**Hand-over note: visit to the corridor survey service**

The customer inspects pipelines and power lines. Its own workshop builds the aircraft that its field crews fly, and wants to make 40 a year of a new type. They need an electric fixed-wing drone that takes off and lands vertically, because the crews work from farm tracks with no runway.

What they asked for:

- **Payload:** 2 kg, a stabilised camera 150 mm in diameter and 170 mm high, looking out under the belly. It mounts on four M3 screws on a 30.5 mm square. It plugs into a four-pole, A-coded M12 socket with 12 V, 3 A and a serial line.
- **Flight:** 20 minutes of cruise at 80 km/h, plus 2 minutes of hover in all, on one charge.
- **Mass:** under 25 kg at take-off, the limit of their flying permission.
- **Span:** 4 m at most, to stand across a track.
- **Supply:** 44.4 V, from the six-cell 22.2 V packs that they already charge: 16 Ah, 190 x 65 x 76 mm, 1.95 kg each.
- **Transport:** the body must stand on a van floor of 2.6 x 1.6 m. Parts taken off go in racks 1.5 m long. One person with hand tools should have it ready to fly in 15 minutes, with no wiring to do.
- **Landing:** touching down at 1.2 m/s with the camera fitted must bend nothing, and the camera must not touch the ground.
- **Safety:** a crew member must be able to cut the power to every drive by hand, from outside, before anyone works near the propellers.
- **Weather:** dry days up to 35 °C, with dust from the tracks.

The workshop repairs its own aircraft, so electronics and drives must be reachable without cutting the body open. How it flies, what it is made of and who makes the parts are open.

# The design

## What hover and cruise ask for

I budget 18 kg empty and 20 kg with the camera, so hover needs 196 N. Cruise at 80 km/h (22.2 m/s) gives 302 Pa of dynamic pressure. A wing of 3.5 m span and about 1.07 m² then needs a lift coefficient of 196/(302 x 1.07) = 0.61, half of the 1.2 or so at which it stalls. I take 3 g as the pull-up case.

A touchdown at 1.2 m/s carries ½ x 20 x 1.2² = 14.4 J.

## How to get from hover to cruise

| Option | At 20 kg | Result |
|---|---|---|
| Four fixed lift rotors and a pusher | Five 615 g motor and propeller sets weigh 3.1 kg; four stand still in cruise | Dead mass and drag |
| Whole aircraft stands on its tail | Over 2 m tall on a track; the belly camera faces sideways | Awkward in wind |
| Rotors tilt on a fixed wing | A 356 mm chord covers some 70 % of a 559 mm disc | Too much lift lost |
| Rotor and the wing behind it tilt together, with small pitch rotors at nose and boom | Four sets weigh 1.65 kg; two tilt servos add 0.55 kg | Chosen |

The main rotors are 22 inch, at 415 mm from the centre line. Their tips come to 135 mm from it, outside the pod's half width of 114. The 16 inch pitch rotors stand 550 mm ahead of the tilt axis and 825 mm behind it, and stop in cruise.

At peak torque a main rotor takes 3.9 N m x 681 rad/s = 2.65 kW. With 65 % hover efficiency that gives about 121 N; a pitch rotor gives about 33 N. Together they give 308 N, or 1.57 times the weight. At rated torque the sum is only about 199 N, so hover has to stay short.

## Why the tilting wing is split

The outer wing needs a second fixed point against twist, so a rear spar runs through at x 170. One slab turning about the front spar would sweep through it. I cut the middle wing along its span: the front section turns on the front spar, and a flap turns on the rear spar.

A link on 52 mm levers makes both turn alike. It never comes closer than 42° to its dead line over the travel from 5° back to 90° forward.

## Tilt drive

| Load on one side | N m |
|---|---|
| Thrust 121 N, 6 mm off the axis | 0.7 |
| Weight of motor and propeller in cruise | 1.1 |
| Air on the section, 1.2 x 302 Pa x 0.096 m² = 35 N at 54 mm | 1.9 |
| Air on the flap, 1.2 x 302 Pa x 0.089 m² = 32 N at 41 mm | 1.3 |
| Sum | 5.0 |

The servo's 6 N m would barely cover this directly. A 34-tooth pinion on a 119-tooth pitch circle gives 3.5 : 1, so 20 N m rated and about 85°/s. Conversion takes just over a second. At stall the tooth force is 12/0.017 = 706 N.

Spar seat and servo window are milled in one holding, which fixes the gear centres at 76.5 mm. There is no brake; the servo holds the angle. An absolute encoder reads it at the sector, and eccentric stops end the travel. Opposite tilt of 5° steers the heading in hover.

## Why the wing has struts

Each section hangs on a drive sleeve of 34 mm bore round the 30 mm spar, which leaves 2 mm of gap. Without struts, an outer wing's 53 N at 0.74 m puts 39 N m into the spar between the bearings. It would bow 39,000 x 622²/(8 x 71,000 x 14,400) = 1.8 mm at 1 g, and touch the sleeve in a 1.5 g pull-up.

Two struts a side, at 9.7° to the horizontal, take that lift. The lift acts close to the front one, which takes about 78 % of it: at 3 g it pulls 0.78 x 160/sin 9.7° = 740 N, or 8 MPa in the tube.

Landing presses them. The arches give about 140 N/mm together, so 14.4 J stop the aircraft with √(2 x 140 x 14,400) = 2,010 N, or 100 m/s². Wing, rotor and spar then bear on the strut heads of each side like 2.4 kg, so with 240 N. The front strut takes some 56 % of it: 0.56 x 240/sin 9.7° = 800 N. A 16 x 1 tube buckles at π² x 69,000 x 1,331/1,090² = 760 N, so the wall is 2 mm, which bears π² x 69,000 x 2,199/1,090² = 1,260 N. That adds 0.46 kg over the four struts.

## Body, tail and legs

Two 8 mm aluminium trusses, 70 mm apart, carry spars, servos, boom, struts and legs. The pod's shell only keeps its shape.

The rear rotor bends the 45 x 1 boom by 33 N x 503 mm, or 11 MPa. Two control surfaces on the V-tail do the work of rudder and elevator.

Two sprung arches carry the skids. The camera's underside stands 37 mm above the ground, and the strut beams clear it by 6 mm.

## Pieces, materials and processes at 40 a year

| Pieces | Material | Process | What it asks of the shape |
|---|---|---|---|
| Pod, outer wing and tail skins | ASA sheet | Vacuum forming, routing | Draft, split lines |
| Tilting section and flap skins | ASA sheet | Laser, bent hot | One curvature |
| Covers, fairings, nacelles, tips, arming hoop | ASA | Filament printing | A flat edge to stand on |
| Centre frames | Aluminium 6061 | Laser, milling, drilling | Seats in one holding |
| Clamps, levers, motor plates | Aluminium 6061 | Laser, drilling | Flat outlines |
| Main spars, wing tubes | Aluminium 7075 | Drawn tube, sawn, ground | Sliding fits at the ends |
| Sectors | Aluminium 7075 | Laser blank, bored, hobbed | Slit clamping hub |
| Pinions | Steel C45 | Turned, broached, hobbed | Open tooth ends |
| Most ribs, bulkheads, trays | Plywood | Laser | Flat, glued or screwed |
| Ailerons, ruddervators, stringers | Spruce | Sawn stock | Constant section |
| Arches | Steel 42CrMo4 | Tube bent soft, then hardened | Wide radius |

Forming tools and drill jigs suit this number; injection moulds would not.

## Surface servos and bought parts

Full air pressure on an aileron gives 302 x 0.458 x 0.055 x 0.028 = 0.21 N m. A slim servo rated at 0.6 N m drives each surface through a 1 : 1 pushrod.

Also bought are the motors, propellers, speed controllers, sealed 30 x 42 x 7 bearings, encoders, flight controller, radio and regulators.

## Current and leads

Two packs in series hold 16 x 44.4 = 710 Wh. A 150 A fuse lies between them, and the current then passes an arming plug in the top of the nose. In the pod's side, an arm that reached for it would pass under the left main propeller. Its socket stands on a hoop in the nose tray and comes through an opening in the hatch, so it stays when the hatch lifts off. The leads run beside the left pack, clear of its way out.

A fault below 150 A could set a main motor's leads alight, so each main motor has an 80 A fuse on the power board, just above its own 75 A. Separate regulators feed 12 V and 5 V.

Main motor leads are tied along the drive sleeve and hang in a slack loop in the pod, so tilting only flexes the loop. The aileron plug sits in the wing's rear pin and mates as the wing slides home. Wash cools the nacelles; pod air enters round the nose motor and leaves through the belly.

## Building and servicing it

1. Join the frames and cross bars; clamp in the boom and spars; fit the tilt drives.
2. Fit the nose structure and electronics, then slide both pod halves over the spars and bond them. Bond on the nose tray, then the arming hoop and its socket.
3. Add legs and tail, slide on flaps and tilting sections, then the outer wings and struts.
4. Fit propellers last, after checking directions.

Deck covers open to the wing board and clamps, side covers to the tilt servos, and the nose hatch to the packs and flight controller.

## Check against the brief

The open points below hold up the release, first of all the radius of the circle that the crew must clear and the temper of the arches.

- **40 a year:** not shown. The processes suit it, but the working hours for one aircraft every nine days are still to be added up; not costed.
- **Payload 2 kg, its screws and socket:** screws and socket met: M3 on a 30.5 mm square, and a four-pole, A-coded M12 for 4 A at 12 V. The camera's centre hangs about 110 mm below rubber buffers that stand only 38 mm apart across the body, so its swing is to be tested.
- **Under 25 kg:** not shown. The budget gives 20 kg, but aluminium and plywood may overrun it; an estimate of 21 kg empty would give 23 kg, only 8 % under the limit. Add up the model's masses before release, and weigh the first aircraft.
- **Span 4 m:** met, 3.5 m.
- **20 minutes at 80 km/h:** to be tested. After 2 minutes of hover at about 4 kW, 80 % of the charge leaves 435 Wh. With a lift-to-drag ratio of 8 and 55 % drive efficiency, cruise takes 990 W, and camera and electronics some 50 W, so 25 minutes. At 23 kg, 20 minutes would be left, with no reserve beyond the last 20 % of the charge.
- **2 minutes of hover:** to be tested for motor heat. At 20 kg it already takes the full rated torque, and more if the aircraft comes out heavier.
- **44.4 V from their packs:** met by two of 22.2 V in series, on a tray for their size. Whether they can give 180 A, or 11 C, is to be asked.
- **Van and racks:** met. The body is 2.34 m long with its aerial and 1.42 m wide, on a floor of 2.6 x 1.6 m; a wing is 1.2 m long, in racks of 1.5 m.
- **Ready in 15 minutes:** to be tested; two wing screws and eight strut bolts, and no wiring. The wing screws are specified with thread locker, which takes hours to cure, so they need another lock.
- **Landing at 1.2 m/s, camera clear:** the arches may bend. 2,010/4 N x 199 mm puts 965 MPa into each leg, and hardened 42CrMo4 is only sure of about 900 MPa. They need a harder temper or a stronger tube, and then a drop test. They give way by 14 mm of the camera's 37 mm. The front struts bear about 800 N of the 1,260 N that would bow them. Skids that grip the ground, and the wing's own spring, may raise that load.
- **Power cut from outside:** met but for a pull cord. The arming plug is pulled from the front, and the arm passes no propeller. The front propeller turns under the nose, and its disc ends 550 + 203 = 753 mm ahead of the tilt axis; the plug stands 830 - 753 = 77 mm past that, and some 150 mm higher. That is still close, so the radio's motor cut must come first; in case that fails, the plug needs a pull cord, which isn't in the model yet.
- **Repair without cutting the body:** to be tested. Hatch, covers and nacelles open to boards, controllers and servos; a sector or encoder ring comes free only after the front spar is drawn out.
- **35 °C and dust:** to be tested. Only the bearings are sealed, so the bare boards still need a protective coat; rain is excluded.

Weak spots that stay open: losing one main rotor in hover loses the aircraft. So that it falls on nobody, the crew must start and land it from outside a cleared circle, whose radius has to be worked out from hover height and wind. Full power on all motors draws 180 A, above the 150 A fuse's rating, so the flight controller must limit it to a time still to be read from the fuse's curve. A main motor's 80 A fuse lets a smaller fault go on heating its leads; whether these, tied inside the tilting section, stay within what their insulation bears at 80 A is to be tested; if they don't, thicker leads must go in. Changing packs means undoing six hatch screws. Whether that suits the crews, and whether they can clear such a circle on a farm track, the customer has yet to say.

design.py (build123d, millimetres) builds the pieces and their assembly, and ends with product, the parts list, where each made piece names the folder of its shop programs. Part 1 of 5:

FILE: design.py
"""Tilt-wing VTOL drone: two tilting main rotors, two pitch rotors, strut-braced wing, V-tail and skids.

x runs aft, y to the right wing, z up; the origin is on the floor under the tilt axis. It stands in its hover setting.
"""
import functools
import math
from bisect import bisect

from build123d import *


SIDES = (-1, 1)
HAND = {-1: "Left", 1: "Right"}
FACE = {1: "upper", -1: "lower"}
PITCH = {3: 0.5, 4: 0.7, 5: 0.8}  # ISO coarse threads
CLEAR = {2: 2.4, 3: 3.4, 4: 4.5, 5: 5.5}  # ISO 273 clearance holes
GLUE = 0.1  # bond line
TRIM = 0.15  # a formed shell is trimmed this far short of its seams
LEAD_IN = 0.4
SEAT_PLAY = 0.024  # G7 bearing seats, for retaining compound

# Pod. Rows: x, half width, keel, crown, chine, fullness above and below the chine
POD = [
    (-960, 12, 258, 278, 271, 2.2, 2.4),
    (-898, 29, 240, 298, 271, 2.2, 2.4),
    (-840, 44, 229, 323, 271, 2.1, 2.6),
    (-770, 59, 222, 354, 271, 2.1, 2.8),
    (-690, 74, 218, 387, 271, 2.1, 3),
    (-610, 87, 216, 414, 271, 2.2, 3),
    (-520, 98, 215, 434, 271, 2.3, 3),
    (-420, 107, 214, 446, 271, 2.4, 3),
    (-310, 112, 213, 452, 271, 2.5, 3),
    (-230, 114, 213, 455, 271, 2.6, 3),
    (-130, 114, 213, 458, 271, 2.6, 3),
    (0, 114, 213, 463, 285, 3, 3.2),
    (160, 112, 213, 462, 305, 3, 3.2),
    (280, 104, 213, 453, 315, 2.8, 3),
    (390, 83, 240, 434, 331, 2.5, 2.5),
    (520, 53, 294, 408, 349, 2.2, 2.2),
    (660, 27, 333, 387, 360, 2, 2),
    (700, 21, 341, 381, 362, 2, 2),
]
NOSE_X, CAP_X, SEAM_X, POD_END = -922, -898, -176, 660
CHINE_Z = POD[0][4]
POD_WALL, POD_DRAFT = 1.2, 3
SEAM_GAP = 0.4
ARMING_X, ARMING_D, ARMING_WAY = -830, 22, 40  # the arming socket stands on the crown, ahead of the nose propeller; its way through the hatch
HOOP, HOOP_BOSS, HOOP_FOOT = (48, 3), (36, 10), CHINE_Z - 8  # what carries it: length and thickness, its boss's diameter and depth, the height of its ends
HATCH_SCREW_AT, HATCH_SET = (-200, 296), 0.25  # x, z, and how far the hatch lies inside the pod's line there
CAP_SPIGOT, RAIL_SCREW_AT, INSERT = 16, (-545, 277), (4, 4)  # the hatch is also screwed to M3 inserts in the nose cap and to tabs behind the rails
TONGUE = (66, 14, 4)
CAMERA_X, CAMERA_WINDOW = 60, (64, 56)
PAYLOAD_SOCKET_AT, PAYLOAD_SOCKET_D = (-60, 20), 12  # x, y of an M12 socket (IEC 61076-2-101) in the belly
STATIC_PORT_AT, STATIC_PORT_D = (-820, 253), 4  # x, z in each side of the nose
# Flush covers over wing board, spar clamps, receiver and tilt drives: side (0: on top), from x, to x, width
COVERS = {"Front deck cover": (0, -157, 140, 120), "Rear deck cover": (0, 164, 331, 100), "Left side cover": (-1, -45, 178, 76), "Right side cover": (1, -45, 178, 76)}
SIDE_COVER_Z, COVER_CORNER, COVER_FLANGE, FLANGE_RELIEF = 340, 8, 8, 120
TAB, TAB_SPACING, TAB_SCREW_X = (23, 10, 3), 40, 7  # what holds a cover
# Strips that lap the shell's seams from inside: side (0: on the centre line), face (0: along the chine), from x, to x
SEAM_STRIPS = {
    **{f"{HAND[s]} {end} rail": (s, 0, x0, x1) for s in SIDES for end, x0, x1 in (("front", -880, -592), ("rear", -584, -250))},
    "Front keel strip": (0, -1, -168, 25), "Rear keel strip": (0, -1, 225, 540), "Crown strip": (0, 1, 336, 640),
}
RAIL_W, STRIP_W = 24, 16

# Wing. Stations: y, leading edge, chord, thickness ratio, inside the skin
SPAN = 3500
SPAR_Z, FLAP_X, HUB_Y = 415, 170, 415
RISE = 6  # the spars lie this far above the chord
CHORD_Z = SPAR_Z - RISE
CAMBER = 0.02  # NACA 24xx
SKIN = 0.75
NOSE, CHORD, THICK = -100, 356, 0.16
SECTION_HALF, SECTION_GAP = 260, 3
SECTION_IN, SECTION_OUT = HUB_Y - SECTION_HALF, HUB_Y + SECTION_HALF
FAIRING_Y, ROOT_Y, TIP_Y = SECTION_IN - SECTION_GAP, SECTION_OUT + SECTION_GAP, 1640
MIDDLE = ((-SECTION_HALF, NOSE, CHORD, THICK), (SECTION_HALF, NOSE, CHORD, THICK), CAMBER)
OUTER = ((ROOT_Y, NOSE, CHORD, THICK), (TIP_Y, -20, 220, 0.15), CAMBER)
WING_TIP = [(*OUTER[1], 0), (1668, -14, 210, 0.14, 1), (1695, 12, 180, 0.12, 5), (1722, 70, 116, 0.11, 14), (SPAN / 2, 146, 34, 0.12, 27)]  # and its rise
SPLIT_X, SPLIT_GAP, SCARF = 84, 3, 9  # the slanted cut between tilting section and tilt flap
PRINT_WALL = 1.6
TILT = (-5, 90)

# Spars and tubes: outside diameter, wall
SPAR, REAR_SPAR, FLAP_TUBE, SLEEVE = (30, 1.6), (16, 1.1), (20, 1.1), (36, 1)
SPAR_PLAY = 0.05  # both spars are ground this far under size, so that bearings and bushes slide on
END_PLAY = 1  # of the flaps along their spar
WING_TUBE, WING_PIN, TIP_SPAR = (27, 1), (14, 1), (16, 1)
PLUG_PLAY = 0.1  # wing tube and pin are ground this far under the honed and reamed ends of the spars
SPAR_END, WING_SCREW_Y, PLUG_IN_Y, PIN_IN_Y = 712, 698, 555, 600
ROOT_GAP = 2  # left at the rear spar's end and under tube and pin, so that the wing screw alone sets a wing along the span
ROOT_SOCKET_L, ROOT_PLUG_L, ROOT_PLUG_NOSE = 20, 12, (8, 12)  # the aileron's lead mates as the wing slides home
TIP_SPAR_X, TIP_SPAR_IN = 50, 20
TIP_SEAT, TIP_PLUG_L, TIP_DOWEL = 2.4, 10, (4, 16)  # a tip comes off its spar and dowel to free the control surface
WING_DOWEL_AT, TAIL_DOWEL_AT = (116, 4), (-18, 0)  # x, z
NOSE_STRIP, STRINGER = 4, 4  # depth of the spruce behind each leading edge's seam; square spruce under the wing skins
STRINGERS = {1: (0.3, 0.48, 0.67), -1: (0.2, 0.38, 0.67)}  # under the upper and the lower skin, as parts of the chord
INNER_RIB_Y, OUTER_RIB_Y, RIB_T, WEB_T = 900, 1400, 6, 3

# Tilt drive
TILT_BEARING = (30, 42, 7)
MODULE, PINION_TEETH, WHEEL_TEETH, SECTOR_TEETH, BACKLASH = 1, 34, 119, 35, 0.06
RATIO = WHEEL_TEETH / PINION_TEETH
PINION_Z = SPAR_Z - MODULE * (PINION_TEETH + WHEEL_TEETH) / 2
SECTOR_HALF = 180 * SECTOR_TEETH / WHEEL_TEETH
SECTOR_ANGLE = 270 - sum(TILT) / 2  # of its centre line in hover, from +x toward +z
FRAME_Y, FRAME_T = 35, 8
FRAME_OUT, FRAME_MID = FRAME_Y + FRAME_T, FRAME_Y + FRAME_T / 2
CUP_Y, CUP_D, CUP_L, CUP_PLAY = FRAME_OUT + 3, 46, 20, 0.03
SECTOR_Y, HUB_T, HUB_R = CUP_Y + 6, 8, 28
LINK_Y, LINK_R, LINK_T, LEVER_T = SECTOR_Y + HUB_T, 52, 4, 8
COLLAR_D, COLLAR_L, COLLAR_NOSE, COLLAR_PLAY = 40, 8, 1, 0.1
STOP_R, STOP_D, STOP_THROW = 52, 12, 1
ENCODER_D, ENCODER_T, READER_L, READER_ANGLE, READER_SCREWS = 57, 6, 15, 315, [(39, -8), (39, 8)]
SLEEVE_WAY = (62, 50)  # in pod and fairing: a bearing cup passes it with the motor's leads beside it
LEAD_Y, LEAD_ANGLE, LEAD_SPREAD, LEAD_NOTCH = 73, 265, 14, (19, 9)  # where those leads are tied to the drive sleeve, and their way through the ribs
SECTION_RIB_Y, SECTION_RIB_T = 138, 4  # from the rotor's axis

# The bought tilt servo, of the giant size: ear holes 75 x 17, output spline 8 mm with 15 teeth
TILT_CASE, TILT_CORNER = (66, 30), 4
TILT_PLAY = (0.4, 0.15)  # of its window: free along the case, close across it, where it sets the gears' mesh
TILT_MIDDLE = 18  # of the case, behind the output
TILT_DOWN, TILT_UP, TILT_EARS = 41, 8, (84, 28, 3)  # the case under and above the ears' seat
TILT_HOLES = [(TILT_MIDDLE + i * 75 / 2, k * 17 / 2) for i in SIDES for k in SIDES]
SPLINE, SPLINE_TEETH, SPLINE_L, TILT_JOURNAL, TILT_THREAD = (8, 7), 15, 6, 12, 8
PINION_Y, PINION_FACE, PINION_DISH, PINION_PLAY = SECTOR_Y - 0.5, HUB_T + 1, 24, 0.02
PINION_WASHER = (4.3, 12, 1)  # ISO 7093

# Main rotors. Along the chord, from the spar
MOUNT_X, MOUNT_T, MOUNT_HALF, MOTOR_RIB_T = -152, 10, 17, 4
MOUNT_SCREW_Z, PRONG_HALF, NOTCH_X = 20, 26, -62
NACELLE_R, NACELLE_SCREW_ANGLE = 45, 12
NACELLE = [(-198, 28), (-191, 38), (-178, 44), (-164, NACELLE_R), (-130, NACELLE_R), (-90, 42), (-65, 39.5), (-46, 37.5)]
INLET_D, INLET_AT, INLET_SLANT, INLETS = 15, (-188.5, 40), 55, 5  # air holes in the dome of each half: x and radius, slant to the axis
OUTLET, OUTLET_X, OUTLET_ANGLES = (50, 10), -99, range(-40, 41, 20)  # air slots in the upper half, over the speed controller
MAIN_ESC, MAIN_ESC_X = (64, 34, 16), -102
MAIN_ESC_FEET = [(x, y) for x in (-26, -6) for y in (-10, 10)]  # 20 square, M3; ahead of the leading edge, where a key reaches them
MAIN_MOTOR = dict(d=72, bell=38, seat=50, seat_d=30, pilot=10, base=7, holes=30, screw=4, prop_holes=20)
PITCH_MOTOR = dict(d=57, bell=25, seat=27, seat_d=20, pilot=4, base=5, holes=25, screw=3, prop_holes=12)
MAIN_PROP = dict(d=559, pitch=254, chord=52, hub=(34, 11))  # 22 x 10 inch
PITCH_PROP = dict(d=406, pitch=140, chord=38, hub=(24, 8))  # 16 x 5.5 inch
PROP_PLATE_T = 2
BLADE_ANGLE = {"left": 6, "right": 82, "nose": 24, "rear": 58}
NOSE_ROTOR_X, NOSE_MOTOR_Z, REAR_ROTOR_X = -550, 206, 825
COWL = (80, 68, 194)  # diameter at the belly and at its rim, height of the rim

# Control surfaces: chord behind the hinge, thickness
AILERON, AILERON_Y, AILERON_RISE, AILERON_TRAVEL = (55, 17.6), 1172, 3, 20
RUDDERVATOR, RUDDERVATOR_TRAVEL = (48, 12), 25
HINGE_GAP, HINGE_RIB_T, HINGE_PIN, PIN_OUT, PIN_END_PLAY = 2, 4, (3, 24), 9, 1.3
HORN_Y, HORN_T, HORN_R, BALL_W, PUSHROD = 5.5, 2, 26, 8, 72
SERVO, SERVO_AXIS, SERVO_EARS = (30, 12), 7, (3.5, -33.5)  # case; output from its end; ear holes from that end
SERVO_BAY, SERVO_BAY_Y, SERVO_COVER_LAP, TAPE = (62, 40), 26, 5, 0.4  # the opening in the lower skin
WING_SWEEP = math.degrees(math.atan((NOSE + CHORD - sum(OUTER[1][1:3])) / (TIP_Y - ROOT_Y)))
AILERON_SPAN = round(TIP_Y - AILERON_Y - 2)

# Boom and tail. The panel's stations are measured along its hinge line
BOOM, BOOM_Z, BOOM_X = (45, 1), 360, (212, 1250)
DIHEDRAL, TAIL_SWEEP, TAIL_HINGE, TAIL_SPAN = 28, 8, (1230, 75), 470
TAIL = ((0, -177, 225, 0.11), (TAIL_SPAN, -86, 134, 0.13), 0)
TAIL_TIP = [(*TAIL[1], 0), (488, -81, 129, 0.12, 0), (508, -44, 92, 0.1, 0), (538, 26, 22, 0.14, 0)]
TAIL_SPAR, TAIL_SPAR_X, TAIL_SOCKET, TAIL_TIP_IN, TAIL_RIB_Y = (12, 1), -45, 77, 12, 235
JOINER_L, JOINER_WAY, JOINER_WAY_Z = 24, 9, -14.5  # the plug in the boom that takes both tail spars; its hole for the aerial's lead
TAIL_END, CONE_SPIGOT, TAIL_STUB, TAIL_LEAD_X = 1318, 12, 85, -88
AERIAL_AT, AERIAL_SLANT, AERIAL_L = (1303, 0, 352), 49, 160

# Grommets: bore, outside, length, flange and its thickness
TUBE_GROMMET, MOUNT_GROMMET = (7, 9.9, 4, 14, 1), (10.4, 12.5, 10, 15, 1)

# Centre frames and nose
FRAME_X, FRAME_FOOT, FRAME_TOP, FRAME_BAR = (-171, 345), 218.5, 402, 5
BULKHEAD_T, FORMER_T, TRAY_T = 9, 4, 3
BULKHEAD_X = FRAME_X[0] - BULKHEAD_T
BULKHEAD_SCREW_Z, REAR_SCREW_Z = (262, 380), (360, 390)
CLAMP_GAP, CAP_SCREW_X, CAP_EAR = 0.5, 21, 10
BOOM_CLAMP_X, BOOM_CLAMP_T, BOOM_SCREW_Y, BOOM_SADDLE_H, BOOM_SIDE_Z = (225, 322), 10, 29, 38, (-32, -22)
MOTOR_SADDLE = (26, 38)  # length, depth under the boom's axis
BOOM_LEAD_X = REAR_ROTOR_X - 55
MID_FORMER_X, BOOM_PLAY = 500, 0.5
CROSS_BAR, CROSS_BAR_X, CROSS_BAR_Z, CROSS_BAR_SCREW = 10, (-160, -26, 145, 232), 285, 19
PAYLOAD_BAR_X, PAYLOAD_BAR_Z = 45, 226  # two more cross bars, each side of the camera window
CROSS_BARS = [*((x, CROSS_BAR_Z) for x in CROSS_BAR_X), *((CAMERA_X + k * PAYLOAD_BAR_X, PAYLOAD_BAR_Z) for k in SIDES)]
CENTRE_TRAY_X, CENTRE_TRAY_Z = (-168, 240), CROSS_BAR_Z + CROSS_BAR / 2 + TRAY_T
SHELF_X = (250, 300)
LONGERON, LONGERON_X, LONGERON_Z, LONGERON_BOLT_X = (10, 15), (-590, -90), 232, (-145, -100)
LONGERON_Y, LONGERON_MID, TRAY_Z = FRAME_OUT + LONGERON[0] / 2, LONGERON_Z + LONGERON[1] / 2, LONGERON_Z + LONGERON[1] + TRAY_T
NOSE_PLATE_T, NOSE_PLATE_BOLT_X, TRAY_BOLT_X = 4, (NOSE_ROTOR_X - 22, NOSE_ROTOR_X + 22), -205
PACK, PACK_X, STRAP, STRAP_X = (190, 65, 76), -332, (20, 1.5), (-385, -280)
PACK_PLUG, PACK_PLUG_AT = (36, 13, 26), (-300, 88)  # each half of a QS8 pair; x where they meet, and y
DAMPER = 8
# Units that are screwed down from behind: length, width, height; middle
CONTROLLER, CONTROLLER_X = (44, 84, 16), -476
RADIO, RADIO_AT = (50, 28, 12), (-550, -24)
SMALL_ESC, NOSE_ESC_AT, REAR_ESC_X = (55, 26, 11), (-550, 24), 190
SERVO_SUPPLY, SERVO_SUPPLY_X = (60, 40, 17), -207
AVIONICS_SUPPLY, AVIONICS_SUPPLY_AT = (40, 18, 10), (-476, 63)
CONTROLLER_FEET = [(x, y) for x in (-15.25, 15.25) for y in (-15.25, 15.25)]  # 30.5 square, M3; the payload has the same
FUSE, FUSE_EARS, FUSE_Z = (64, 22, 17), (90, 4), 298  # the holder; over its ears, and their thickness
AIR_OUTLET = (56, 12)  # in the belly; a driver reaches the rear speed controller's screws through it
PAYLOAD_FEET = [(i * PAYLOAD_BAR_X, k * CROSS_BAR_SCREW) for i in SIDES for k in SIDES]
PAYLOAD_BRIDGE, PAYLOAD_PLATE, PAYLOAD_SPACER = (102, 50, 3), (56, 48, 4), 28
PAYLOAD_POSTS = [(x, y) for x in (-22, 22) for y in (-18, 18)]
BOARD_SPACER, PACK_WIRE_HOLE = 8, 5
MAIN_SOCKET_HOLE, MAIN_SOCKET_PITCH = 6, 14  # each main motor has two single-pole XT150 contacts
MAIN_FUSE, MAIN_FUSE_AT = (10, 16, 6), (12, 13)  # and a fuse beside them, this far from the middle of the power board
POWER_BOARD, POWER_BOARD_Z, POWER_HOLES = (92, 76, 2), 380, [(x, y) for x in (-FRAME_MID, FRAME_MID) for y in (-32, 32)]
WING_BOARD, WING_BOARD_X, WING_HOLES = (104, 64, 1.6), -93, [(x, y) for x in (-47, 47) for y in (-27, 27)]
# Where the leads plug in, from the middle of each board
POWER_SOCKETS = {
    "pack plus": (0, 29), "pack minus": (0, -27), "sense": (25, 30), "left main": (9, -9), "right main": (-9, -9),
    "rear": (19, -9), "nose": (-19, -9), "servos": (26, -9), "avionics": (-26, -9),
}
WING_SOCKETS = {
    "supply": (-44, 9), "loom": (-30, -5), "payload": (46, 0),
    **{f"{HAND[s].lower()} {name}": (x, s * 25) for name, x in (("aileron", -32), ("tail", -16), ("encoder", 2), ("tilt", 24)) for s in SIDES},
}

# Skids and struts
ARCH, ARCH_X, ARCH_Z, ARCH_R, TRACK = (14, 0.8), (-145, 260), 203, 163, 476
SKID, SKID_X, SKID_BEND = (10, 1.5), (355, -235), (20, 80, 40)  # the toe: angle, radius, straight
SKID_Z = SKID[0] / 2
TEE, TEE_FLOOR, TEE_LIFT = (22, 36), 16, 1  # the skid stands out under its tees
SADDLE_L, SADDLE_SCREW_X, SADDLE_EAR, ARCH_SCREW_X = 51, 21, 6, 12
STRUT, STRUT_X, STRUT_FOOT, STRUT_HEAD = (16, 2), (-26, 145), (66, 197), (1140, 380)
LUG_T, LUG_W, LUG_TOP, LUG_SCREW_Z = 8, 14, 15, (-2, 10)  # heights above the chord
STRUT_RIB_Y = STRUT_HEAD[0] - LUG_W / 2 - LUG_T
FORK_D, FORK_PIN, FORK_SLOT, FORK_L, FORK_SPIGOT, FORK_BORE = 16, 7, 16, 28, 20, (9, 26)
STRUT_PINS = math.dist(STRUT_FOOT, STRUT_HEAD)
STRUT_L = STRUT_PINS - 2 * (FORK_L - FORK_PIN)

UP, DOWN, AFT, FORE = (0, 0, 1), (0, 0, -1), (1, 0, 0), (-1, 0, 0)
ON_BASE = (Align.CENTER, Align.CENTER, Align.MIN)


# ---------------------------------------------------------------- places, holes and outlines


def polar(r, degrees):
    return r * math.cos(math.radians(degrees)), r * math.sin(math.radians(degrees))


def toward(point, axis, x=None):
    """A place at point whose z runs along axis."""
    return Location(Plane(point, x_dir=x, z_dir=axis))


def outboard(s, x, y, z, angle=0, way=1):
    """A place on side s whose z points outboard (way = -1: inboard), and whose x stands at angle above aft."""
    dx, dz = polar(1, angle)
    return toward((x, s * y, z), (0, s * way, 0), (dx, 0, dz))


def upright(s, y, thickness, x=0, z=0, angle=0):
    """For a plate drawn in side view, which stands from y to y + thickness on side s."""
    return outboard(-1, x, -max(s * y, s * (y + thickness)), z, angle)


def across(x, z=0):
    """For a plate drawn in end view, which stands from x aft."""
    return toward((x, 0, z), AFT, (0, 1, 0))


def spot(place, *point):
    return (place * Pos(*point)).position


def way(place, *direction):
    return spot(place, *direction) - place.position


def drilled(at, along, d, depth):
    return dict(at=tuple(at), along=tuple(along), d=d, depth=depth)


def reamed(at, along, d, depth):
    return dict(drilled(at, along, d, depth), reamed=True)


def tapped(at, along, d, depth, through=False):
    return dict(drilled(at, along, d, depth), thread=PITCH[d], pilot=0 if through else 3 * PITCH[d])


def drill(holes):
    """Cuts these holes in the piece that is being built. A blind thread has its pilot hole under it."""
    cutters = []
    for hole in holes:
        start = Plane(hole["at"], z_dir=hole["along"])
        cutters.append(Solid.make_cylinder(hole["d"] / 2, hole["depth"], start))
        if hole.get("pilot"):
            cutters.append(Solid.make_cylinder((hole["d"] - hole["thread"]) / 2, hole["pilot"], start.offset(hole["depth"])))
    if cutters:
        add(cutters, mode=Mode.SUBTRACT)


def spline(points):
    return Edge.make_spline(list(points), parameters=list(range(len(points))))


def loop(*runs):
    """A closed outline through runs of points: each run is a smooth curve or a single corner, and lines close the gaps."""
    edges = []
    for run, following in zip(runs, [*runs[1:], runs[0]]):
        if len(run) > 1:
            edges.append(spline(run))
        if (Vector(run[-1]) - Vector(following[0])).length > 1e-4:
            edges.append(Edge.make_line(run[-1], following[0]))
    return Wire(edges)


def window(corners, bar, radius):
    """The opening of a truss bay: half a bar inside its corners, and rounded."""
    bay = Wire.make_polygon([Vector(c) for c in corners]).offset_2d(-bar / 2 - radius, Kind.INTERSECTION)
    return Face(bay.offset_2d(radius))


def pad(middle, length, height):
    """A rounded patch of metal for holes in a truss."""
    patch = Pos(*middle) * Face.make_rect(length, height)
    return patch.fillet_2d(3, patch.vertices())


# ---------------------------------------------------------------- wing sections


def surface(station, camber, face, out=0.0, start=None, end=None):
    """Points (x, z) on the upper (face = 1) or lower side of a NACA four-digit section, out beyond it, from x = start to end."""
    _, nose, chord, thick = station[:4]

    def point(f):
        half = 5 * thick * (0.2969 * f**0.5 - 0.126 * f - 0.3516 * f**2 + 0.2843 * f**3 - 0.1036 * f**4)
        return Vector(nose + f * chord, chord * (camber * (1 - ((f - 0.4) / (0.4 if f < 0.4 else 0.6)) ** 2) + face * half))

    first, last = (0 if start is None else (start - nose) / chord), (1 if end is None else (end - nose) / chord)
    points = []
    for k in range(13):
        f = first + (last - first) * (k / 12) ** (2 if start is None else 1)
        run = (point(f + 1e-5) - point(f - 1e-5)).normalized() if f else Vector(0, face)
        shift = Vector(0, 1 / run.X) if f and k in (0, 12) else Vector(-run.Y, run.X)
        points.append(point(f) + shift * face * out)
    return points


def at_station(y, points, rise=0):
    return [Vector(p.X, y, p.Y + rise) for p in points]


def station_at(panel, y):
    root, tip, _ = panel
    f = (y - root[0]) / (tip[0] - root[0])
    _, nose, chord, depth = (a + (b - a) * f for a, b in zip((*root[:3], root[2] * root[3]), (*tip[:3], tip[2] * tip[3])))
    return y, nose, chord, depth / chord


def section_outline(station, camber, out, start=None, end=None, rise=0):
    upper, lower = (at_station(station[0], surface(station, camber, face, out, start, end), rise) for face in (1, -1))
    return Face(loop(upper, lower[::-1]))


def skin_outline(station, camber, face, start=None, end=None):
    inner, outer = (at_station(station[0], surface(station, camber, face, out, start, end)) for out in (0, SKIN))
    lip = [[outer[-1] + Vector(SKIN, 0, 0)], [inner[-1] + Vector(SKIN, 0, 0)]] if start is end is None else []
    return Face(loop(outer, *lip, inner[::-1]))


def skin_stations(panel):
    return [station_at(panel, panel[0][0] + TRIM), station_at(panel, panel[1][0] - TRIM)]


def rib_outline(panel, y, ends=(None, None), starts=(None, None)):
    """The room inside the skins at y, in side view; ends and starts give the x of the upper and the lower corner."""
    upper, lower = (surface(station_at(panel, y), panel[2], face, -GLUE, a, b) for face, a, b in zip((1, -1), starts, ends))
    return Face(loop(lower, upper[::-1]))


def skin_height(panel, x, y, face):
    return surface(station_at(panel, y), panel[2], face, 0, end=x)[-1].Y


def scarf_x(face, shift):
    """Where the slanted cut of the middle wing, moved aft by shift, meets a skin."""
    return SPLIT_X + shift - math.tan(math.radians(SCARF)) * skin_height(MIDDLE, SPLIT_X, 0, face)


def hinge_x(y):
    _, nose, chord, _ = station_at(OUTER, y)
    return nose + chord - AILERON[0]


def section_place(s, pivot=0):
    """Chord axes of the middle wing (x aft, z up in cruise), stood upright about the spar at x = pivot."""
    return Pos(pivot, s * HUB_Y, SPAR_Z) * Rot(0, 90, 0) * Pos(-pivot, 0, -RISE)


def aileron_place(s):
    """In the wing's axes: on the hinge line at the hinge rib, y along the hinge."""
    return Pos(hinge_x(AILERON_Y), s * AILERON_Y, AILERON_RISE) * Rot(0, 0, s * WING_SWEEP)


def along_span(s, inner, outer, flat=AFT):
    """For a strip drawn in side view, whose middle lies between two points of a right panel."""
    a, b = (Vector(p.X, s * p.Y, p.Z) for p in (inner, outer))
    axis = (a - b) * s
    return toward((a + b) / 2, axis, axis.cross(Vector(flat)).cross(axis))


def nose_strip_place(s, panel, ends):
    return along_span(s, *(Vector(station_at(panel, y)[1], y) for y in ends))


def stringer_places(s):
    """In the wing's axes; the upper ones first."""
    def across_middle(y, face, f):
        station = station_at(OUTER, y)
        x = station[1] + f * station[2]
        return at_station(y, surface(station, CAMBER, face, -GLUE - STRINGER / 2, x - 1, x + 1)[6:8])

    ends = [[across_middle(y, face, f) for y in WING_STRIP_Y] for face in FACE for f in STRINGERS[face]]
    return [along_span(s, inner[0], outer[0], inner[1] - inner[0]) for inner, outer in ends]


def stringer_notches(y, axes=Pos()):
    """In side view, for a rib whose middle lies at y of these axes."""
    lines = [(place.position, way(place, *UP)) for place in (axes.inverse() * p for p in stringer_places(1))]
    middles = [at + run * (y - at.Y) / run.Y for at, run in lines]
    return [Pos(p.X, p.Z + math.copysign(0.65, p.Z)) * Face.make_rect(STRINGER + 1.2, STRINGER + 2) for p in middles]


def tail_place(s):
    return Pos(0, 0, BOOM_Z) * Rot(s * DIHEDRAL, 0, 0) * Pos(TAIL_HINGE[0], s * TAIL_HINGE[1], 0) * Rot(0, 0, -s * TAIL_SWEEP)


WING = Pos(0, 0, CHORD_Z)
NOTCH_HALF = MOUNT_HALF + MOTOR_RIB_T + 4
WING_STRIP_Y = (ROOT_Y + RIB_T, TIP_Y - RIB_T)
NOSE_STRIPS = {"Wing nose strip": (OUTER, WING_STRIP_Y), "Section nose strip": (MIDDLE, (NOTCH_HALF, SECTION_HALF)), "Tail nose strip": (TAIL, (HINGE_RIB_T, TAIL_SPAN - HINGE_RIB_T))}
SECTION_END = {face: scarf_x(face, -SPLIT_GAP / 2) for face in FACE}
FLAP_START = {face: scarf_x(face, SPLIT_GAP / 2) for face in FACE}
AILERON_CUT, RUDDERVATOR_CUT = -AILERON[1] / 2 - HINGE_GAP, -RUDDERVATOR[1] / 2 - HINGE_GAP
SURFACE_Y, SERVO_HORN_Y = HORN_Y + HORN_T, HORN_Y + HORN_T + BALL_W
HORN_SLOT = (36, 8)


# ---------------------------------------------------------------- pod sections


def pod_row(x):
    """The pod's row at x, on curves that pass through the given rows and never overshoot them."""
    rates = [[(v - u) / (b[0] - a[0]) for u, v in zip(a, b)] for a, b in zip(POD, POD[1:])]
    slopes = [rates[0], *([2 * p * q / (p + q) if p * q > 0 else 0 for p, q in zip(a, b)] for a, b in zip(rates, rates[1:])), rates[-1]]
    k = bisect([row[0] for row in POD], x) - 1
    h = POD[k + 1][0] - POD[k][0]
    t = (x - POD[k][0]) / h
    return [(1 + 2 * t) * (1 - t) ** 2 * a + t * (1 - t) ** 2 * h * p + t * t * (3 - 2 * t) * b + t * t * (t - 1) * h * q for a, b, p, q in zip(POD[k], POD[k + 1], slopes[k], slopes[k + 1])]


def pod_point(x, s, face, angle, inset=0.0):
    """A point of the pod, inset inside its outer face, from the chine (angle 0) to crown or keel (90). All four quarters have draft."""
    row, ahead, behind = pod_row(x), pod_row(x - 1), pod_row(x + 1)
    edge = 3 if face > 0 else 2
    wide = row[1] - inset * math.hypot(1, (behind[1] - ahead[1]) / 2)
    high = abs(row[edge] - row[4]) - inset * math.hypot(1, (behind[edge] - ahead[edge]) / 2)
    n, lean = row[5 if face > 0 else 6], math.tan(math.radians(POD_DRAFT))
    c, z = (round(v, 12) for v in polar(1, angle))
    u, v = (k / (c**n + z**n) ** (1 / n) for k in (c, z))
    return Vector(x, s * (wide - lean * high * v) * u, row[4] + face * (high - lean * wide * u) * v)


def pod_quarter(x, s, face, inset=0.0):
    return [pod_point(x, s, face, angle, inset) for angle in range(0, 91, 9)]


def pod_half(x, inset, s=0, face=0):
    """Two curves: side s from crown to keel, or the upper or lower face from chine to chine."""
    if s:
        return [pod_quarter(x, s, 1, inset)[::-1], pod_quarter(x, s, -1, inset)]
    return [pod_quarter(x, -1, face, inset), pod_quarter(x, 1, face, inset)[::-1]]


def backward(runs):
    return [run[::-1] for run in runs[::-1]]


def pod_ring(x, inset):
    return [*pod_half(x, inset, s=1), *backward(pod_half(x, inset, s=-1))]


def pod_stations(x0, x1):
    count = max(round((x1 - x0) / 45), 3)
    return [x0 + (x1 - x0) * k / count for k in range(count + 1)]


def pod_shell(x0, x1, s=0, face=0):
    def trimmed(x, inset):
        (first, second), short = pod_half(x, inset, s, face), Vector(0, s, face) * TRIM
        return [[first[0] + short, *first[1:]], [*second[:-1], second[-1] + short]]

    return [Face(loop(*trimmed(x, 0), *backward(trimmed(x, POD_WALL)))) for x in pod_stations(x0, x1)]


@functools.cache
def pod_body(x0, x1, inset):
    return Solid.make_loft([loop(*pod_ring(x, inset)) for x in pod_stations(x0, x1)])


def end_view(runs):
    return Face(loop(*[[Vector(p.Y, p.Z) for p in run] for run in runs]))


def on_pod(s, x, z):
    """A place on the pod's side, above the chine; its z points out of the skin."""
    low, high = 0, 90
    for _ in range(30):
        angle = (low + high) / 2
        low, high = (angle, high) if pod_point(x, s, 1, angle).Z < z else (low, angle)
    rising = pod_point(x, s, 1, angle + 1) - pod_point(x, s, 1, angle - 1)
    return toward(pod_point(x, s, 1, angle), (0, s * rising.Z, -s * rising.Y), AFT)


def on_crown(x):
    """A place on the pod's crown line; its z points out of the skin."""
    run = pod_point(x + 1, 1, 1, 90) - pod_point(x - 1, 1, 1, 90)
    return toward(pod_point(x, 1, 1, 90), (-run.Z, 0, run.X), run)


def on_skin(start, direction, x=AFT):
    """Where a ray from inside leaves the pod; z stands square on the skin."""
    body = pod_body(*((CAP_X, SEAM_X) if Vector(start).X < SEAM_X else (SEAM_X, POD_END)), 0)
    at, normal = max(body.find_intersection_points(Axis(start, direction)), key=lambda hit: hit[0].dot(Vector(direction)))
    return toward(at, normal, normal.cross(Vector(x)).cross(normal))


def skin_hole(place, d):
    return drilled(spot(place, 0, 0, 1), way(place, *DOWN), d, 5)


# ---------------------------------------------------------------- pod shells

BELLY_SLOTS = [*((x, SADDLE_L + 4, FRAME_T + 4) for x in ARCH_X), *((x, LUG_T + 4, 16) for x in STRUT_X)]  # x, length, width
ROUTER_R = 3.5
NOSE_MOTOR_HOLE, COWL_BORE = 67, 63
LINING = POD_WALL + 2 * GLUE  # what is bonded inside the shell lies this far under its outer face
HATCH_SCREWS = [on_pod(s, *HATCH_SCREW_AT) * Pos(0, 0, -HATCH_SET) for s in SIDES]
CAP_SCREWS = [on_skin((CAP_X + CAP_SPIGOT / 2, 0, CHINE_Z), (0, s, 1)) for s in SIDES]
RAIL_SCREWS = [on_skin((RAIL_SCREW_AT[0], 0, RAIL_SCREW_AT[1]), (0, s, 0)) for s in SIDES]
STATIC_PORTS = [on_skin((STATIC_PORT_AT[0], 0, STATIC_PORT_AT[1]), (0, s, 0)) for s in SIDES]
ARMING_PLACE = on_crown(ARMING_X)
PAYLOAD_SOCKET_PLACE = on_skin((*PAYLOAD_SOCKET_AT, CHINE_Z), DOWN)
HATCH_HOLES = [
    *(skin_hole(place, CLEAR[4]) for place in HATCH_SCREWS), *(skin_hole(place, CLEAR[3]) for place in CAP_SCREWS + RAIL_SCREWS),
    drilled(ARMING_PLACE.position + Vector(0, 0, 15), DOWN, ARMING_WAY, 40),
]
NOSE_TRAY_HOLES = [skin_hole(place, STATIC_PORT_D) for place in STATIC_PORTS]


def pod_side_holes(s):
    return [skin_hole(PAYLOAD_SOCKET_PLACE, PAYLOAD_SOCKET_D)] if s > 0 else []


def sleeve_openings():
    """For drive sleeve and flap tube, in side view from the front spar."""
    with BuildSketch() as openings:
        with Locations(((SLEEVE_WAY[0] - SLEEVE_WAY[1]) / 2, 0)):
            SlotOverall(*SLEEVE_WAY)
        with Locations((FLAP_X, 0)):
            Circle(FLAP_TUBE[0] / 2 + 1.5)
    return openings.sketch


def belly_openings(s):
    with BuildSketch() as openings:
        for x, length, width in BELLY_SLOTS:
            with Locations((x, s * FRAME_MID)):
                RectangleRounded(length, width, ROUTER_R)
        with Locations((CAMERA_X, 0)):
            RectangleRounded(*CAMERA_WINDOW, 10)
        with Locations((REAR_ESC_X, 0)):
            SlotOverall(*AIR_OUTLET)
    return openings.sketch


def cover_plane(s):
    """Inside the pod, looking out through the covers of side s."""
    return Plane(outboard(s, 0, LINK_Y, SIDE_COVER_Z)) if s else Plane.XY.offset(SPAR_Z)


def cover_opening(name, gap=0):
    _, x0, x1, width = COVERS[name]
    with BuildSketch() as opening:
        with Locations(((x0 + x1) / 2, 0)):
            RectangleRounded(x1 - x0 - 2 * gap, width - 2 * gap, COVER_CORNER - gap)
    return opening.sketch


def tab_places(name):
    """On the skin, at the two ends of a cover: x points into the opening, z out of the pod."""
    s, x0, x1, _ = COVERS[name]
    plane = cover_plane(s)
    return [on_skin(plane.from_local_coords((x, k * TAB_SPACING / 2)), plane.z_dir, inward) for x, inward in ((x0, AFT), (x1, FORE)) for k in SIDES]


def make_cover(name):
    """A piece of the pod's skin, stiffened by a flange along each long edge."""
    s, x0, x1, width = COVERS[name]
    plane = cover_plane(s)
    between = cover_opening(name, SEAM_GAP + PRINT_WALL) + Pos((x0 + x1) / 2, 0) * Face.make_rect(x1 - x0, width - 2 * COVER_CORNER)
    if name == "Front deck cover":
        between += Face.make_rect(FLANGE_RELIEF, width)  # over the sectors and their stops
    hollow = Solid.extrude(plane * between.face(), plane.z_dir * FAIRING_Y) & pod_body(SEAM_X, POD_END, POD_WALL)
    with BuildPart() as cover:
        extrude(plane * cover_opening(name, SEAM_GAP), FAIRING_Y)
        add(pod_body(SEAM_X, POD_END, 0), mode=Mode.INTERSECT)
        add(hollow, mode=Mode.SUBTRACT)
        add(pod_body(SEAM_X, POD_END, COVER_FLANGE), mode=Mode.SUBTRACT)
        drill([skin_hole(tab * Pos(TAB_SCREW_X, 0, 0), CLEAR[3]) for tab in tab_places(name)])
    return cover.part


TAB_HOLES = [tapped((TAB_SCREW_X, 0, 0), DOWN, 3, TAB[2], through=True)]


def make_cover_tab():
    """One half is bonded under the pod's skin, the other takes a cover's screw."""
    with BuildPart() as tab:
        with BuildSketch():
            RectangleRounded(*TAB[:2], 3)
        extrude(amount=-TAB[2])
        drill(TAB_HOLES)
    return tab.part


def make_pod_side(s):
    with BuildPart() as side:
        loft(pod_shell(SEAM_X + TRIM, POD_END, s=s))
        extrude(Plane.XZ * Pos(0, SPAR_Z) * sleeve_openings(), -s * FAIRING_Y, mode=Mode.SUBTRACT)
        with BuildSketch(Plane.XY.offset(ARCH_Z)):
            add(belly_openings(s))
        extrude(amount=20, mode=Mode.SUBTRACT)
        for name, (hand, *_) in COVERS.items():
            if hand != -s:
                extrude(cover_plane(hand) * cover_opening(name), FAIRING_Y, mode=Mode.SUBTRACT)
        drill(pod_side_holes(s))
    return side.part


def make_nose_tray():
    with BuildPart() as tray:
        loft(pod_shell(CAP_X + TRIM, SEAM_X - TRIM, face=-1))
        with Locations((NOSE_ROTOR_X, 0, NOSE_MOTOR_Z)):
            Cylinder(NOSE_MOTOR_HOLE / 2, 25, align=ON_BASE, mode=Mode.SUBTRACT)
        drill(NOSE_TRAY_HOLES)
    return tray.part


def make_nose_hatch():
    """Lifts straight off the nose cap's spigot, the rails and the tongues."""
    with BuildPart() as hatch:
        loft(pod_shell(CAP_X + TRIM, SEAM_X - SEAM_GAP, face=1))
        drill(HATCH_HOLES)
    return hatch.part


def seam_strip_holes(name):
    s, _, x0, x1 = SEAM_STRIPS[name]
    return [skin_hole(screw, CLEAR[3]) for screw in RAIL_SCREWS if x0 < screw.position.X < x1 and s * screw.position.Y > 0]


def make_seam_strip(name):
    """A rail is bonded in the nose tray and stands up inside the hatch; the other strips are bonded to both pod sides."""
    s, face, x0, x1 = SEAM_STRIPS[name]
    shell = (CAP_X, SEAM_X) if s else (SEAM_X, POD_END)
    with BuildPart() as strip:
        with Locations(toward(((x0 + x1) / 2, 0, CHINE_Z if s else BOOM_Z), (0, s, face), AFT)):
            Box(x1 - x0, RAIL_W if s else STRIP_W, FAIRING_Y, align=ON_BASE)
        add(pod_body(*shell, LINING + POD_WALL), mode=Mode.SUBTRACT)
        add(pod_body(*shell, LINING), mode=Mode.INTERSECT)
        drill(seam_strip_holes(name))
    return strip.part


PITOT_D, PITOT_L = 4, CAP_X + CAP_SPIGOT - NOSE_X


def make_nose_cap():
    """A blunt tip. Its spigot is bonded in the nose tray, and the hatch is screwed down on it."""
    middle = Vector(0, 0, CHINE_Z - 3)
    with BuildPart() as cap:
        domed = [(CAP_X, 1), (CAP_X - 9, 0.92), (CAP_X - 17, 0.74), (NOSE_X + 2, 0.48), (NOSE_X, 0.25)]
        loft([Face(loop(*[[Vector(x, p.Y * f, middle.Z + (p.Z - middle.Z) * f) for p in run] for run in pod_ring(CAP_X, 0)])) for x, f in domed])
        add(pod_body(CAP_X, SEAM_X, LINING).split(Plane.YZ.offset(CAP_X + CAP_SPIGOT), Keep.BOTTOM))
        drill([drilled((NOSE_X, 0, middle.Z), AFT, PITOT_D + 0.3, PITOT_L)])
        drill([drilled(screw.position, way(screw, *DOWN), INSERT[0], LINING + INSERT[1] + 2) for screw in CAP_SCREWS])
    return cap.part


ARMING_HOLES = [drilled(spot(ARMING_PLACE, 0, 0, 1), way(ARMING_PLACE, *DOWN), ARMING_D, HOOP_BOSS[1] + 5)]


def make_arming_hoop():
    """Bonded on both front rails, it carries the arming socket through the hatch, and stays when that lifts off."""
    with BuildPart() as hoop:
        with Locations((ARMING_X, 0, HOOP_FOOT)):
            Box(HOOP[0], 2 * FAIRING_Y, FAIRING_Y, align=ON_BASE)
        add(pod_body(CAP_X, SEAM_X, 2 * LINING), mode=Mode.INTERSECT)
        add(pod_body(CAP_X, SEAM_X, 2 * LINING + HOOP[1]), mode=Mode.SUBTRACT)
        add(Solid.make_cylinder(HOOP_BOSS[0] / 2, HOOP_BOSS[1], Plane(ARMING_PLACE).offset(-HOOP_BOSS[1])))
        drill(ARMING_HOLES)
    return hoop.part


TONGUE_HOLES = [tapped((0, 0, 0), DOWN, 4, TONGUE[2], through=True)]


def make_hatch_tongue():
    """Bonded in a pod side, it reaches forward under the hatch."""
    with BuildPart() as tongue:
        with BuildSketch():
            with Locations((TONGUE[1] / 2 - TONGUE[0] / 2, 0)):
                SlotOverall(*TONGUE[:2])
        extrude(amount=-TONGUE[2])
        drill(TONGUE_HOLES)
    return tongue.part


def make_motor_cowl():
    """Its spigot stands in the nose tray's opening."""
    belly, rim, z = COWL
    outside, inside = (Pos(-NOSE_ROTOR_X, 0, 0) * pod_body(NOSE_ROTOR_X - 70, NOSE_ROTOR_X + 70, inset) for inset in (-0.3, POD_WALL))
    with BuildPart() as cowl:
        with BuildSketch(Plane.XZ):
            Polygon((COWL_BORE / 2, z), (rim / 2, z), (belly / 2, z + 30), (COWL_BORE / 2, z + 30), align=None)
        revolve(axis=Axis.Z)
        add(outside - Solid.make_cylinder(NOSE_MOTOR_HOLE / 2 - 1.5 * GLUE, CHINE_Z), mode=Mode.SUBTRACT)
        add(inside, mode=Mode.SUBTRACT)
    return cowl.part


def fairing_on_bed(s):
    """The root fairing stands on its end wall, cornerwise, which fits it into the printer."""
    return Rot(0, 0, 30) * Rot(-90 * s, 0, 0) * Pos(0, -s * FAIRING_Y, -SPAR_Z)


def make_root_fairing(s):
    station = (s * FAIRING_Y, NOSE, CHORD, THICK)
    room = (s * (FAIRING_Y - PRINT_WALL), *station[1:])
    bed, outline = fairing_on_bed(s), section_outline(station, CAMBER, SKIN, rise=CHORD_Z)
    with BuildPart() as fairing:
        extrude(bed * outline.fillet_2d(0.7, outline.vertices().group_by(Axis.X)[-1]), FAIRING_Y - FRAME_Y, dir=UP)
        extrude(bed * section_outline(room, CAMBER, SKIN - PRINT_WALL, end=NOSE + CHORD - 16, rise=CHORD_Z), FAIRING_Y, dir=UP, mode=Mode.SUBTRACT)
        add(bed * pod_body(NOSE - 30, NOSE + CHORD + 30, -0.3), mode=Mode.SUBTRACT)
        extrude(bed * outboard(-1, 0, -s * FAIRING_Y, SPAR_Z) * sleeve_openings(), PRINT_WALL, dir=UP, mode=Mode.SUBTRACT)
    return fairing.part


# ---------------------------------------------------------------- the pod's skeleton

STOP_ANGLES = [SECTOR_ANGLE + tilt + k * (SECTOR_HALF + math.degrees(math.asin(STOP_D / 2 / STOP_R))) for k, tilt in zip((-1, 1), TILT)]
STOP_SCREWS = [Vector(0, SPAR_Z) + Vector(polar(STOP_R + STOP_THROW, a)) for a in STOP_ANGLES]
FRAME_SPLIT = SPAR_Z - CLAMP_GAP
FOOT_SCREW_X = [*(x + k * SADDLE_SCREW_X for x in ARCH_X for k in SIDES), *STRUT_X]
READER_HOLES = [spot(Pos(0, SPAR_Z) * Rot(0, 0, READER_ANGLE), *screw) for screw in READER_SCREWS]
FRAME_CLEARANCE = [
    *((p.X, p.Y) for p in STOP_SCREWS),
    *CROSS_BARS,
    *((x, BOOM_Z + z) for x in BOOM_CLAMP_X for z in BOOM_SIDE_Z),
]
FRAME_FACE_HOLES = [
    *(drilled((x, z, FRAME_T), DOWN, CLEAR[4], FRAME_T) for x, z in FRAME_CLEARANCE),
    *(tapped((x, PINION_Z + z, FRAME_T), DOWN, 4, FRAME_T, True) for x, z in TILT_HOLES),
    *(tapped((x, LONGERON_MID, FRAME_T), DOWN, 4, FRAME_T, True) for x in LONGERON_BOLT_X),
    *(tapped((p.X, p.Y, FRAME_T), DOWN, 3, FRAME_T, True) for p in READER_HOLES),
    reamed((FLAP_X, SPAR_Z, FRAME_T), DOWN, REAR_SPAR[0], FRAME_T),
]
FLAP_POST_TOP = SPAR_Z + 17
FRAME_EDGE_HOLES = [
    *(tapped((x, FRAME_FOOT, FRAME_T / 2), (0, 1, 0), 4, 13) for x in FOOT_SCREW_X),
    *(tapped((k * CAP_SCREW_X, FRAME_SPLIT, FRAME_T / 2), (0, -1, 0), 4, 12) for k in SIDES),
    *(tapped((FRAME_X[0], z, FRAME_T / 2), AFT, 4, 12) for z in BULKHEAD_SCREW_Z),
    *(tapped((FRAME_X[0], POWER_BOARD_Z + z, FRAME_T / 2), AFT, 3, 12) for _, z in POWER_HOLES[:2]),
    tapped((FRAME_X[0], FUSE_Z, FRAME_T / 2), AFT, 3, 9),
    *(tapped((FRAME_X[1], z, FRAME_T / 2), FORE, 4, 10) for z in REAR_SCREW_Z),
    *(tapped((x, FRAME_TOP, FRAME_T / 2), (0, -1, 0), 3, 8) for x in SHELF_X),
    tapped((FLAP_X, FLAP_POST_TOP, FRAME_T / 2), (0, -1, 0), 4, FLAP_POST_TOP - SPAR_Z, True),
]


def tilt_seats():
    """The spar's seat and the window that fits the tilt servo. Milled in one holding, they set the gears' centre distance."""
    with BuildSketch() as seats:
        with Locations((0, SPAR_Z)):
            Circle(SPAR[0] / 2)
        with Locations((TILT_MIDDLE, PINION_Z)):
            RectangleRounded(*(size + play for size, play in zip(TILT_CASE, TILT_PLAY)), TILT_CORNER)
    return seats.sketch


def make_centre_frame():
    """A truss in side view. Two of them carry spars, tilt servos, boom, struts and skids."""
    (x0, x1), foot, top, half = FRAME_X, FRAME_FOOT, FRAME_TOP, FRAME_BAR / 2
    front, rear, low, high, mid = x0 + half, x1 - half, foot + half, top - half, CROSS_BAR_Z
    toe, heel, horn = ARCH_X[1] - SADDLE_SCREW_X, ARCH_X[1] + SADDLE_L / 2, STOP_SCREWS[1]
    s0, s1, post, knee = *STRUT_X, CROSS_BAR_X[3], BOOM_Z - 42
    bays = [
        [(front, low), (LONGERON_BOLT_X[1], low), (front, mid)],
        [(LONGERON_BOLT_X[1], low), (s0, mid), (front, mid)],
        [(LONGERON_BOLT_X[1], low), (s0, low), (s0, mid)],
        [(front, mid), (s0, mid), (s0, high)],
        [(front, mid), (s0, high), (front, high)],
        [(s0, low), (s1, low), (s1, mid), (s0, mid)],
        [(s0, mid), (s1, mid), (38, PINION_Z), (s0, PINION_Z)],
        [(s1, mid), (s1, high), (38, PINION_Z)],
        [(38, PINION_Z), (s1, high), (s0, high), (s0, PINION_Z)],
        [(s1, low), (post, mid), (s1, mid)],
        [(s1, low), (toe, low), (post, mid)],
        [(toe, low), (heel - 2, low), (post, mid)],
        [(s1, mid), (post, mid), (post - 7, high), (s1, high)],
        [(heel - 2, low), (rear, knee), (post, mid)],
        [(post, mid), (rear, knee), (post - 7, high)],
        [(rear, knee), (rear, high), (post - 7, high)],
    ]
    with BuildPart() as frame:
        with BuildSketch() as plan:
            Polygon(
                (x0, foot), (heel, foot), (x1, knee), (x1, top), (FLAP_X + 46, top), (FLAP_X + 36, FLAP_POST_TOP), (FLAP_X - 14, FLAP_POST_TOP), (FLAP_X - 29, top),
                (horn.X + 14, top), (horn.X + 6, horn.Y + 7), (horn.X - 7, horn.Y + 7), (horn.X - 15, FRAME_SPLIT),
                (15 - horn.X, FRAME_SPLIT), (7 - horn.X, horn.Y + 7), (-6 - horn.X, horn.Y + 7), (-14 - horn.X, top),
                (x0 + 34, top), (x0 + 18, top + 16), (x0, top + 16), align=None,
            )
            add([window(bay, FRAME_BAR, 4) for bay in bays], mode=Mode.SUBTRACT)
            # pads round the holes: middle, length, height
            pads = [((TILT_MIDDLE, PINION_Z), 90, 42), ((27, top - 14), 24, 24), ((0, top - 4), 56, 14), ((x1 - 15, BOOM_Z - 27), 30, 22), ((post - 5, BOOM_Z - 27), 16, 22)]
            pads += [*(((x + k * SADDLE_SCREW_X, foot + 9), 9, 18) for x in ARCH_X for k in SIDES), *(((x, foot + 14), 12, 28) for x in LONGERON_BOLT_X), *(((x, foot + 10), 12, 20) for x in STRUT_X)]
            pads += [((x0 + 10, h["at"][1]), 20, 11) for h in FRAME_EDGE_HOLES if h["along"] == AFT]
            pads += [((x1 - 9, z), 18, 11) for z in REAR_SCREW_Z] + [((x, top - 7), 10, 14) for x in SHELF_X] + [((x, mid), 14, 14) for x in CROSS_BAR_X]
            pads += [((CAMERA_X + k * PAYLOAD_BAR_X, PAYLOAD_BAR_Z), 14, 14) for k in SIDES]
            add([pad(*p) for p in pads])
            add(tilt_seats(), mode=Mode.SUBTRACT)
        extrude(plan.sketch, FRAME_T)
        drill(FRAME_FACE_HOLES + FRAME_EDGE_HOLES)
    return frame.part


def cap_holes(spacing, thickness, ear):
    return [drilled((k * spacing, ear, thickness / 2), (0, -1, 0), CLEAR[4], ear) for k in SIDES]


def clamp_cap(bore, spacing, thickness, ear):
    """The upper half of a split clamp."""
    with BuildPart() as cap:
        with BuildSketch():
            Circle(bore / 2 + 4)
            Rectangle(2 * spacing + 10, 2 * ear)
            Circle(bore / 2, mode=Mode.SUBTRACT)
            with Locations((0, CLAMP_GAP)):
                Rectangle(3 * bore, bore, align=(Align.CENTER, Align.MAX), mode=Mode.SUBTRACT)
        extrude(amount=thickness)
        drill(cap_holes(spacing, thickness, ear))
    return cap.part


SPAR_CAP = (SPAR[0], CAP_SCREW_X, FRAME_T, CAP_EAR)
BOOM_CAP = (BOOM[0], BOOM_SCREW_Y, BOOM_CLAMP_T, CAP_EAR)


def make_spar_cap():
    return clamp_cap(*SPAR_CAP)


def make_boom_cap():
    return clamp_cap(*BOOM_CAP)


BOOM_SADDLE_HOLES = [
    *(tapped((k * BOOM_SCREW_Y, -CLAMP_GAP, BOOM_CLAMP_T / 2), (0, -1, 0), 4, 12) for k in SIDES),
    *(tapped((k * FRAME_Y, z, BOOM_CLAMP_T / 2), (-k, 0, 0), 4, 10) for k in SIDES for z in BOOM_SIDE_Z),
]

def make_boom_saddle():
    with BuildPart() as saddle:
        with BuildSketch():
            with Locations((0, -CLAMP_GAP)):
                Rectangle(2 * FRAME_Y, BOOM_SADDLE_H, align=(Align.CENTER, Align.MAX))
            Circle(BOOM[0] / 2, mode=Mode.SUBTRACT)
            with Locations((0, -BOOM_SADDLE_H)):
                RectangleRounded(34, 18, 5, mode=Mode.SUBTRACT)
        extrude(amount=BOOM_CLAMP_T)
        drill(BOOM_SADDLE_HOLES)
    return saddle.part


def motor_feet(motor):
    return [polar(motor["holes"] / 2, 45 + 90 * k) for k in range(4)]


MOTOR_SADDLE_SEAT = 5 - MOTOR_SADDLE[1]  # where the heads of the motor's screws bear
MOTOR_SADDLE_HOLES = [
    *(tapped((k * BOOM_SCREW_Y, -CLAMP_GAP, MOTOR_SADDLE[0] / 2), (0, -1, 0), 4, 12, True) for k in SIDES),
    *(drilled((x, -MOTOR_SADDLE[1], MOTOR_SADDLE[0] / 2 + z), (0, 1, 0), CLEAR[3], 16) for x, z in motor_feet(PITCH_MOTOR)),
]


def make_motor_saddle():
    """Hangs the rear motor under the boom."""
    length, depth = MOTOR_SADDLE
    ear = BOOM_SCREW_Y + 5
    with BuildPart() as saddle:
        with BuildSketch() as plan:
            half = [(ear, -CLAMP_GAP), (ear, -12), (ear - 10, -12), (14, -depth)]
            Polygon(*half[::-1], *[(-x, y) for x, y in half], align=None)
            fillet([v for v in plan.vertices() if abs(v.X) == ear - 10], 5.5)
            Circle(BOOM[0] / 2, mode=Mode.SUBTRACT)
        extrude(amount=length)
        drill(MOTOR_SADDLE_HOLES)
        drill([drilled((x, MOTOR_SADDLE_SEAT, length / 2 + z), (0, 1, 0), 6.5, 16) for x, z in motor_feet(PITCH_MOTOR)])
    return saddle.part


CROSS_BAR_HOLES = [
    *(tapped((0, k * FRAME_Y, 0), (0, -k, 0), 4, 10) for k in SIDES),
    *(tapped((0, k * CROSS_BAR_SCREW, CROSS_BAR / 2), DOWN, 3, CROSS_BAR, True) for k in SIDES),
]


def make_cross_bar():
    with BuildPart() as bar:
        Box(CROSS_BAR, 2 * FRAME_Y, CROSS_BAR)
        drill(CROSS_BAR_HOLES)
    return bar.part


BULKHEAD_HOLES = [
    *(drilled((s * FRAME_MID, z, BULKHEAD_T), DOWN, CLEAR[4], BULKHEAD_T) for s in SIDES for z in BULKHEAD_SCREW_Z),
    *(drilled((y, POWER_BOARD_Z + z, BULKHEAD_T), DOWN, CLEAR[3], BULKHEAD_T) for y, z in POWER_HOLES),
    *(drilled((s * FRAME_MID, FUSE_Z, BULKHEAD_T), DOWN, CLEAR[3], BULKHEAD_T) for s in SIDES),
]


def make_front_bulkhead():
    """Lies under the seam between nose and pod; the hatch's tongues and the longerons pass through it."""
    with BuildPart() as bulkhead:
        with BuildSketch():
            add(end_view(pod_ring(BULKHEAD_X, POD_WALL + GLUE)))
            add(end_view(pod_ring(BULKHEAD_X, 17)), mode=Mode.SUBTRACT)
            with Locations(*[(s * FRAME_MID, 336) for s in SIDES]):
                Rectangle(14, 216)
            for s in SIDES:
                tongue = on_pod(s, *HATCH_SCREW_AT).position
                with Locations((s * (abs(tongue.Y) - 13), tongue.Z)):
                    RectangleRounded(16, 36, 4)
                with Locations((tongue.Y, tongue.Z)):
                    Rectangle(2 * (POD_WALL + TONGUE[2]) + 3, TONGUE[1] + 2, mode=Mode.SUBTRACT)
                with Locations((s * LONGERON_Y, LONGERON_MID)):
                    RectangleRounded(LONGERON[0] + 22, LONGERON[1] + 14, 4)
                    Rectangle(LONGERON[0] + 0.6, LONGERON[1] + 0.6, mode=Mode.SUBTRACT)
        extrude(amount=BULKHEAD_T)
        drill(BULKHEAD_HOLES)
    return bulkhead.part


def boom_former(x, openings, screws=()):
    """A former of the pod's tail that stands from x aft, threaded on the boom."""
    with BuildPart() as former:
        with BuildSketch():
            add(end_view(pod_ring(x + FORMER_T, POD_WALL + GLUE)))
            notches = Pos(0, BOOM_Z) * Face.make_rect(STRIP_W + 1, 2 * FAIRING_Y) - end_view(pod_ring(x + FORMER_T, 2 * LINING + 2 * GLUE))
            add(notches, mode=Mode.SUBTRACT)
            with Locations((0, BOOM_Z)):
                Circle(BOOM[0] / 2 + BOOM_PLAY, mode=Mode.SUBTRACT)
            for y, z, d in openings:
                with Locations((y, z)):
                    Circle(d / 2, mode=Mode.SUBTRACT)
            for y, z in screws:
                with Locations((y, z)):
                    Circle(CLEAR[4] / 2, mode=Mode.SUBTRACT)
        extrude(amount=FORMER_T)
    return former.part


def make_rear_bulkhead():
    openings = [(0, 410, 40), *((s * y, z, d) for s in SIDES for y, z, d in ((36, 285, 62), (64, 345, 30)))]
    return boom_former(FRAME_X[1], openings, [(s * FRAME_MID, z) for s in SIDES for z in REAR_SCREW_Z])


def make_mid_former():
    return boom_former(MID_FORMER_X, [(0, 314, 30)])
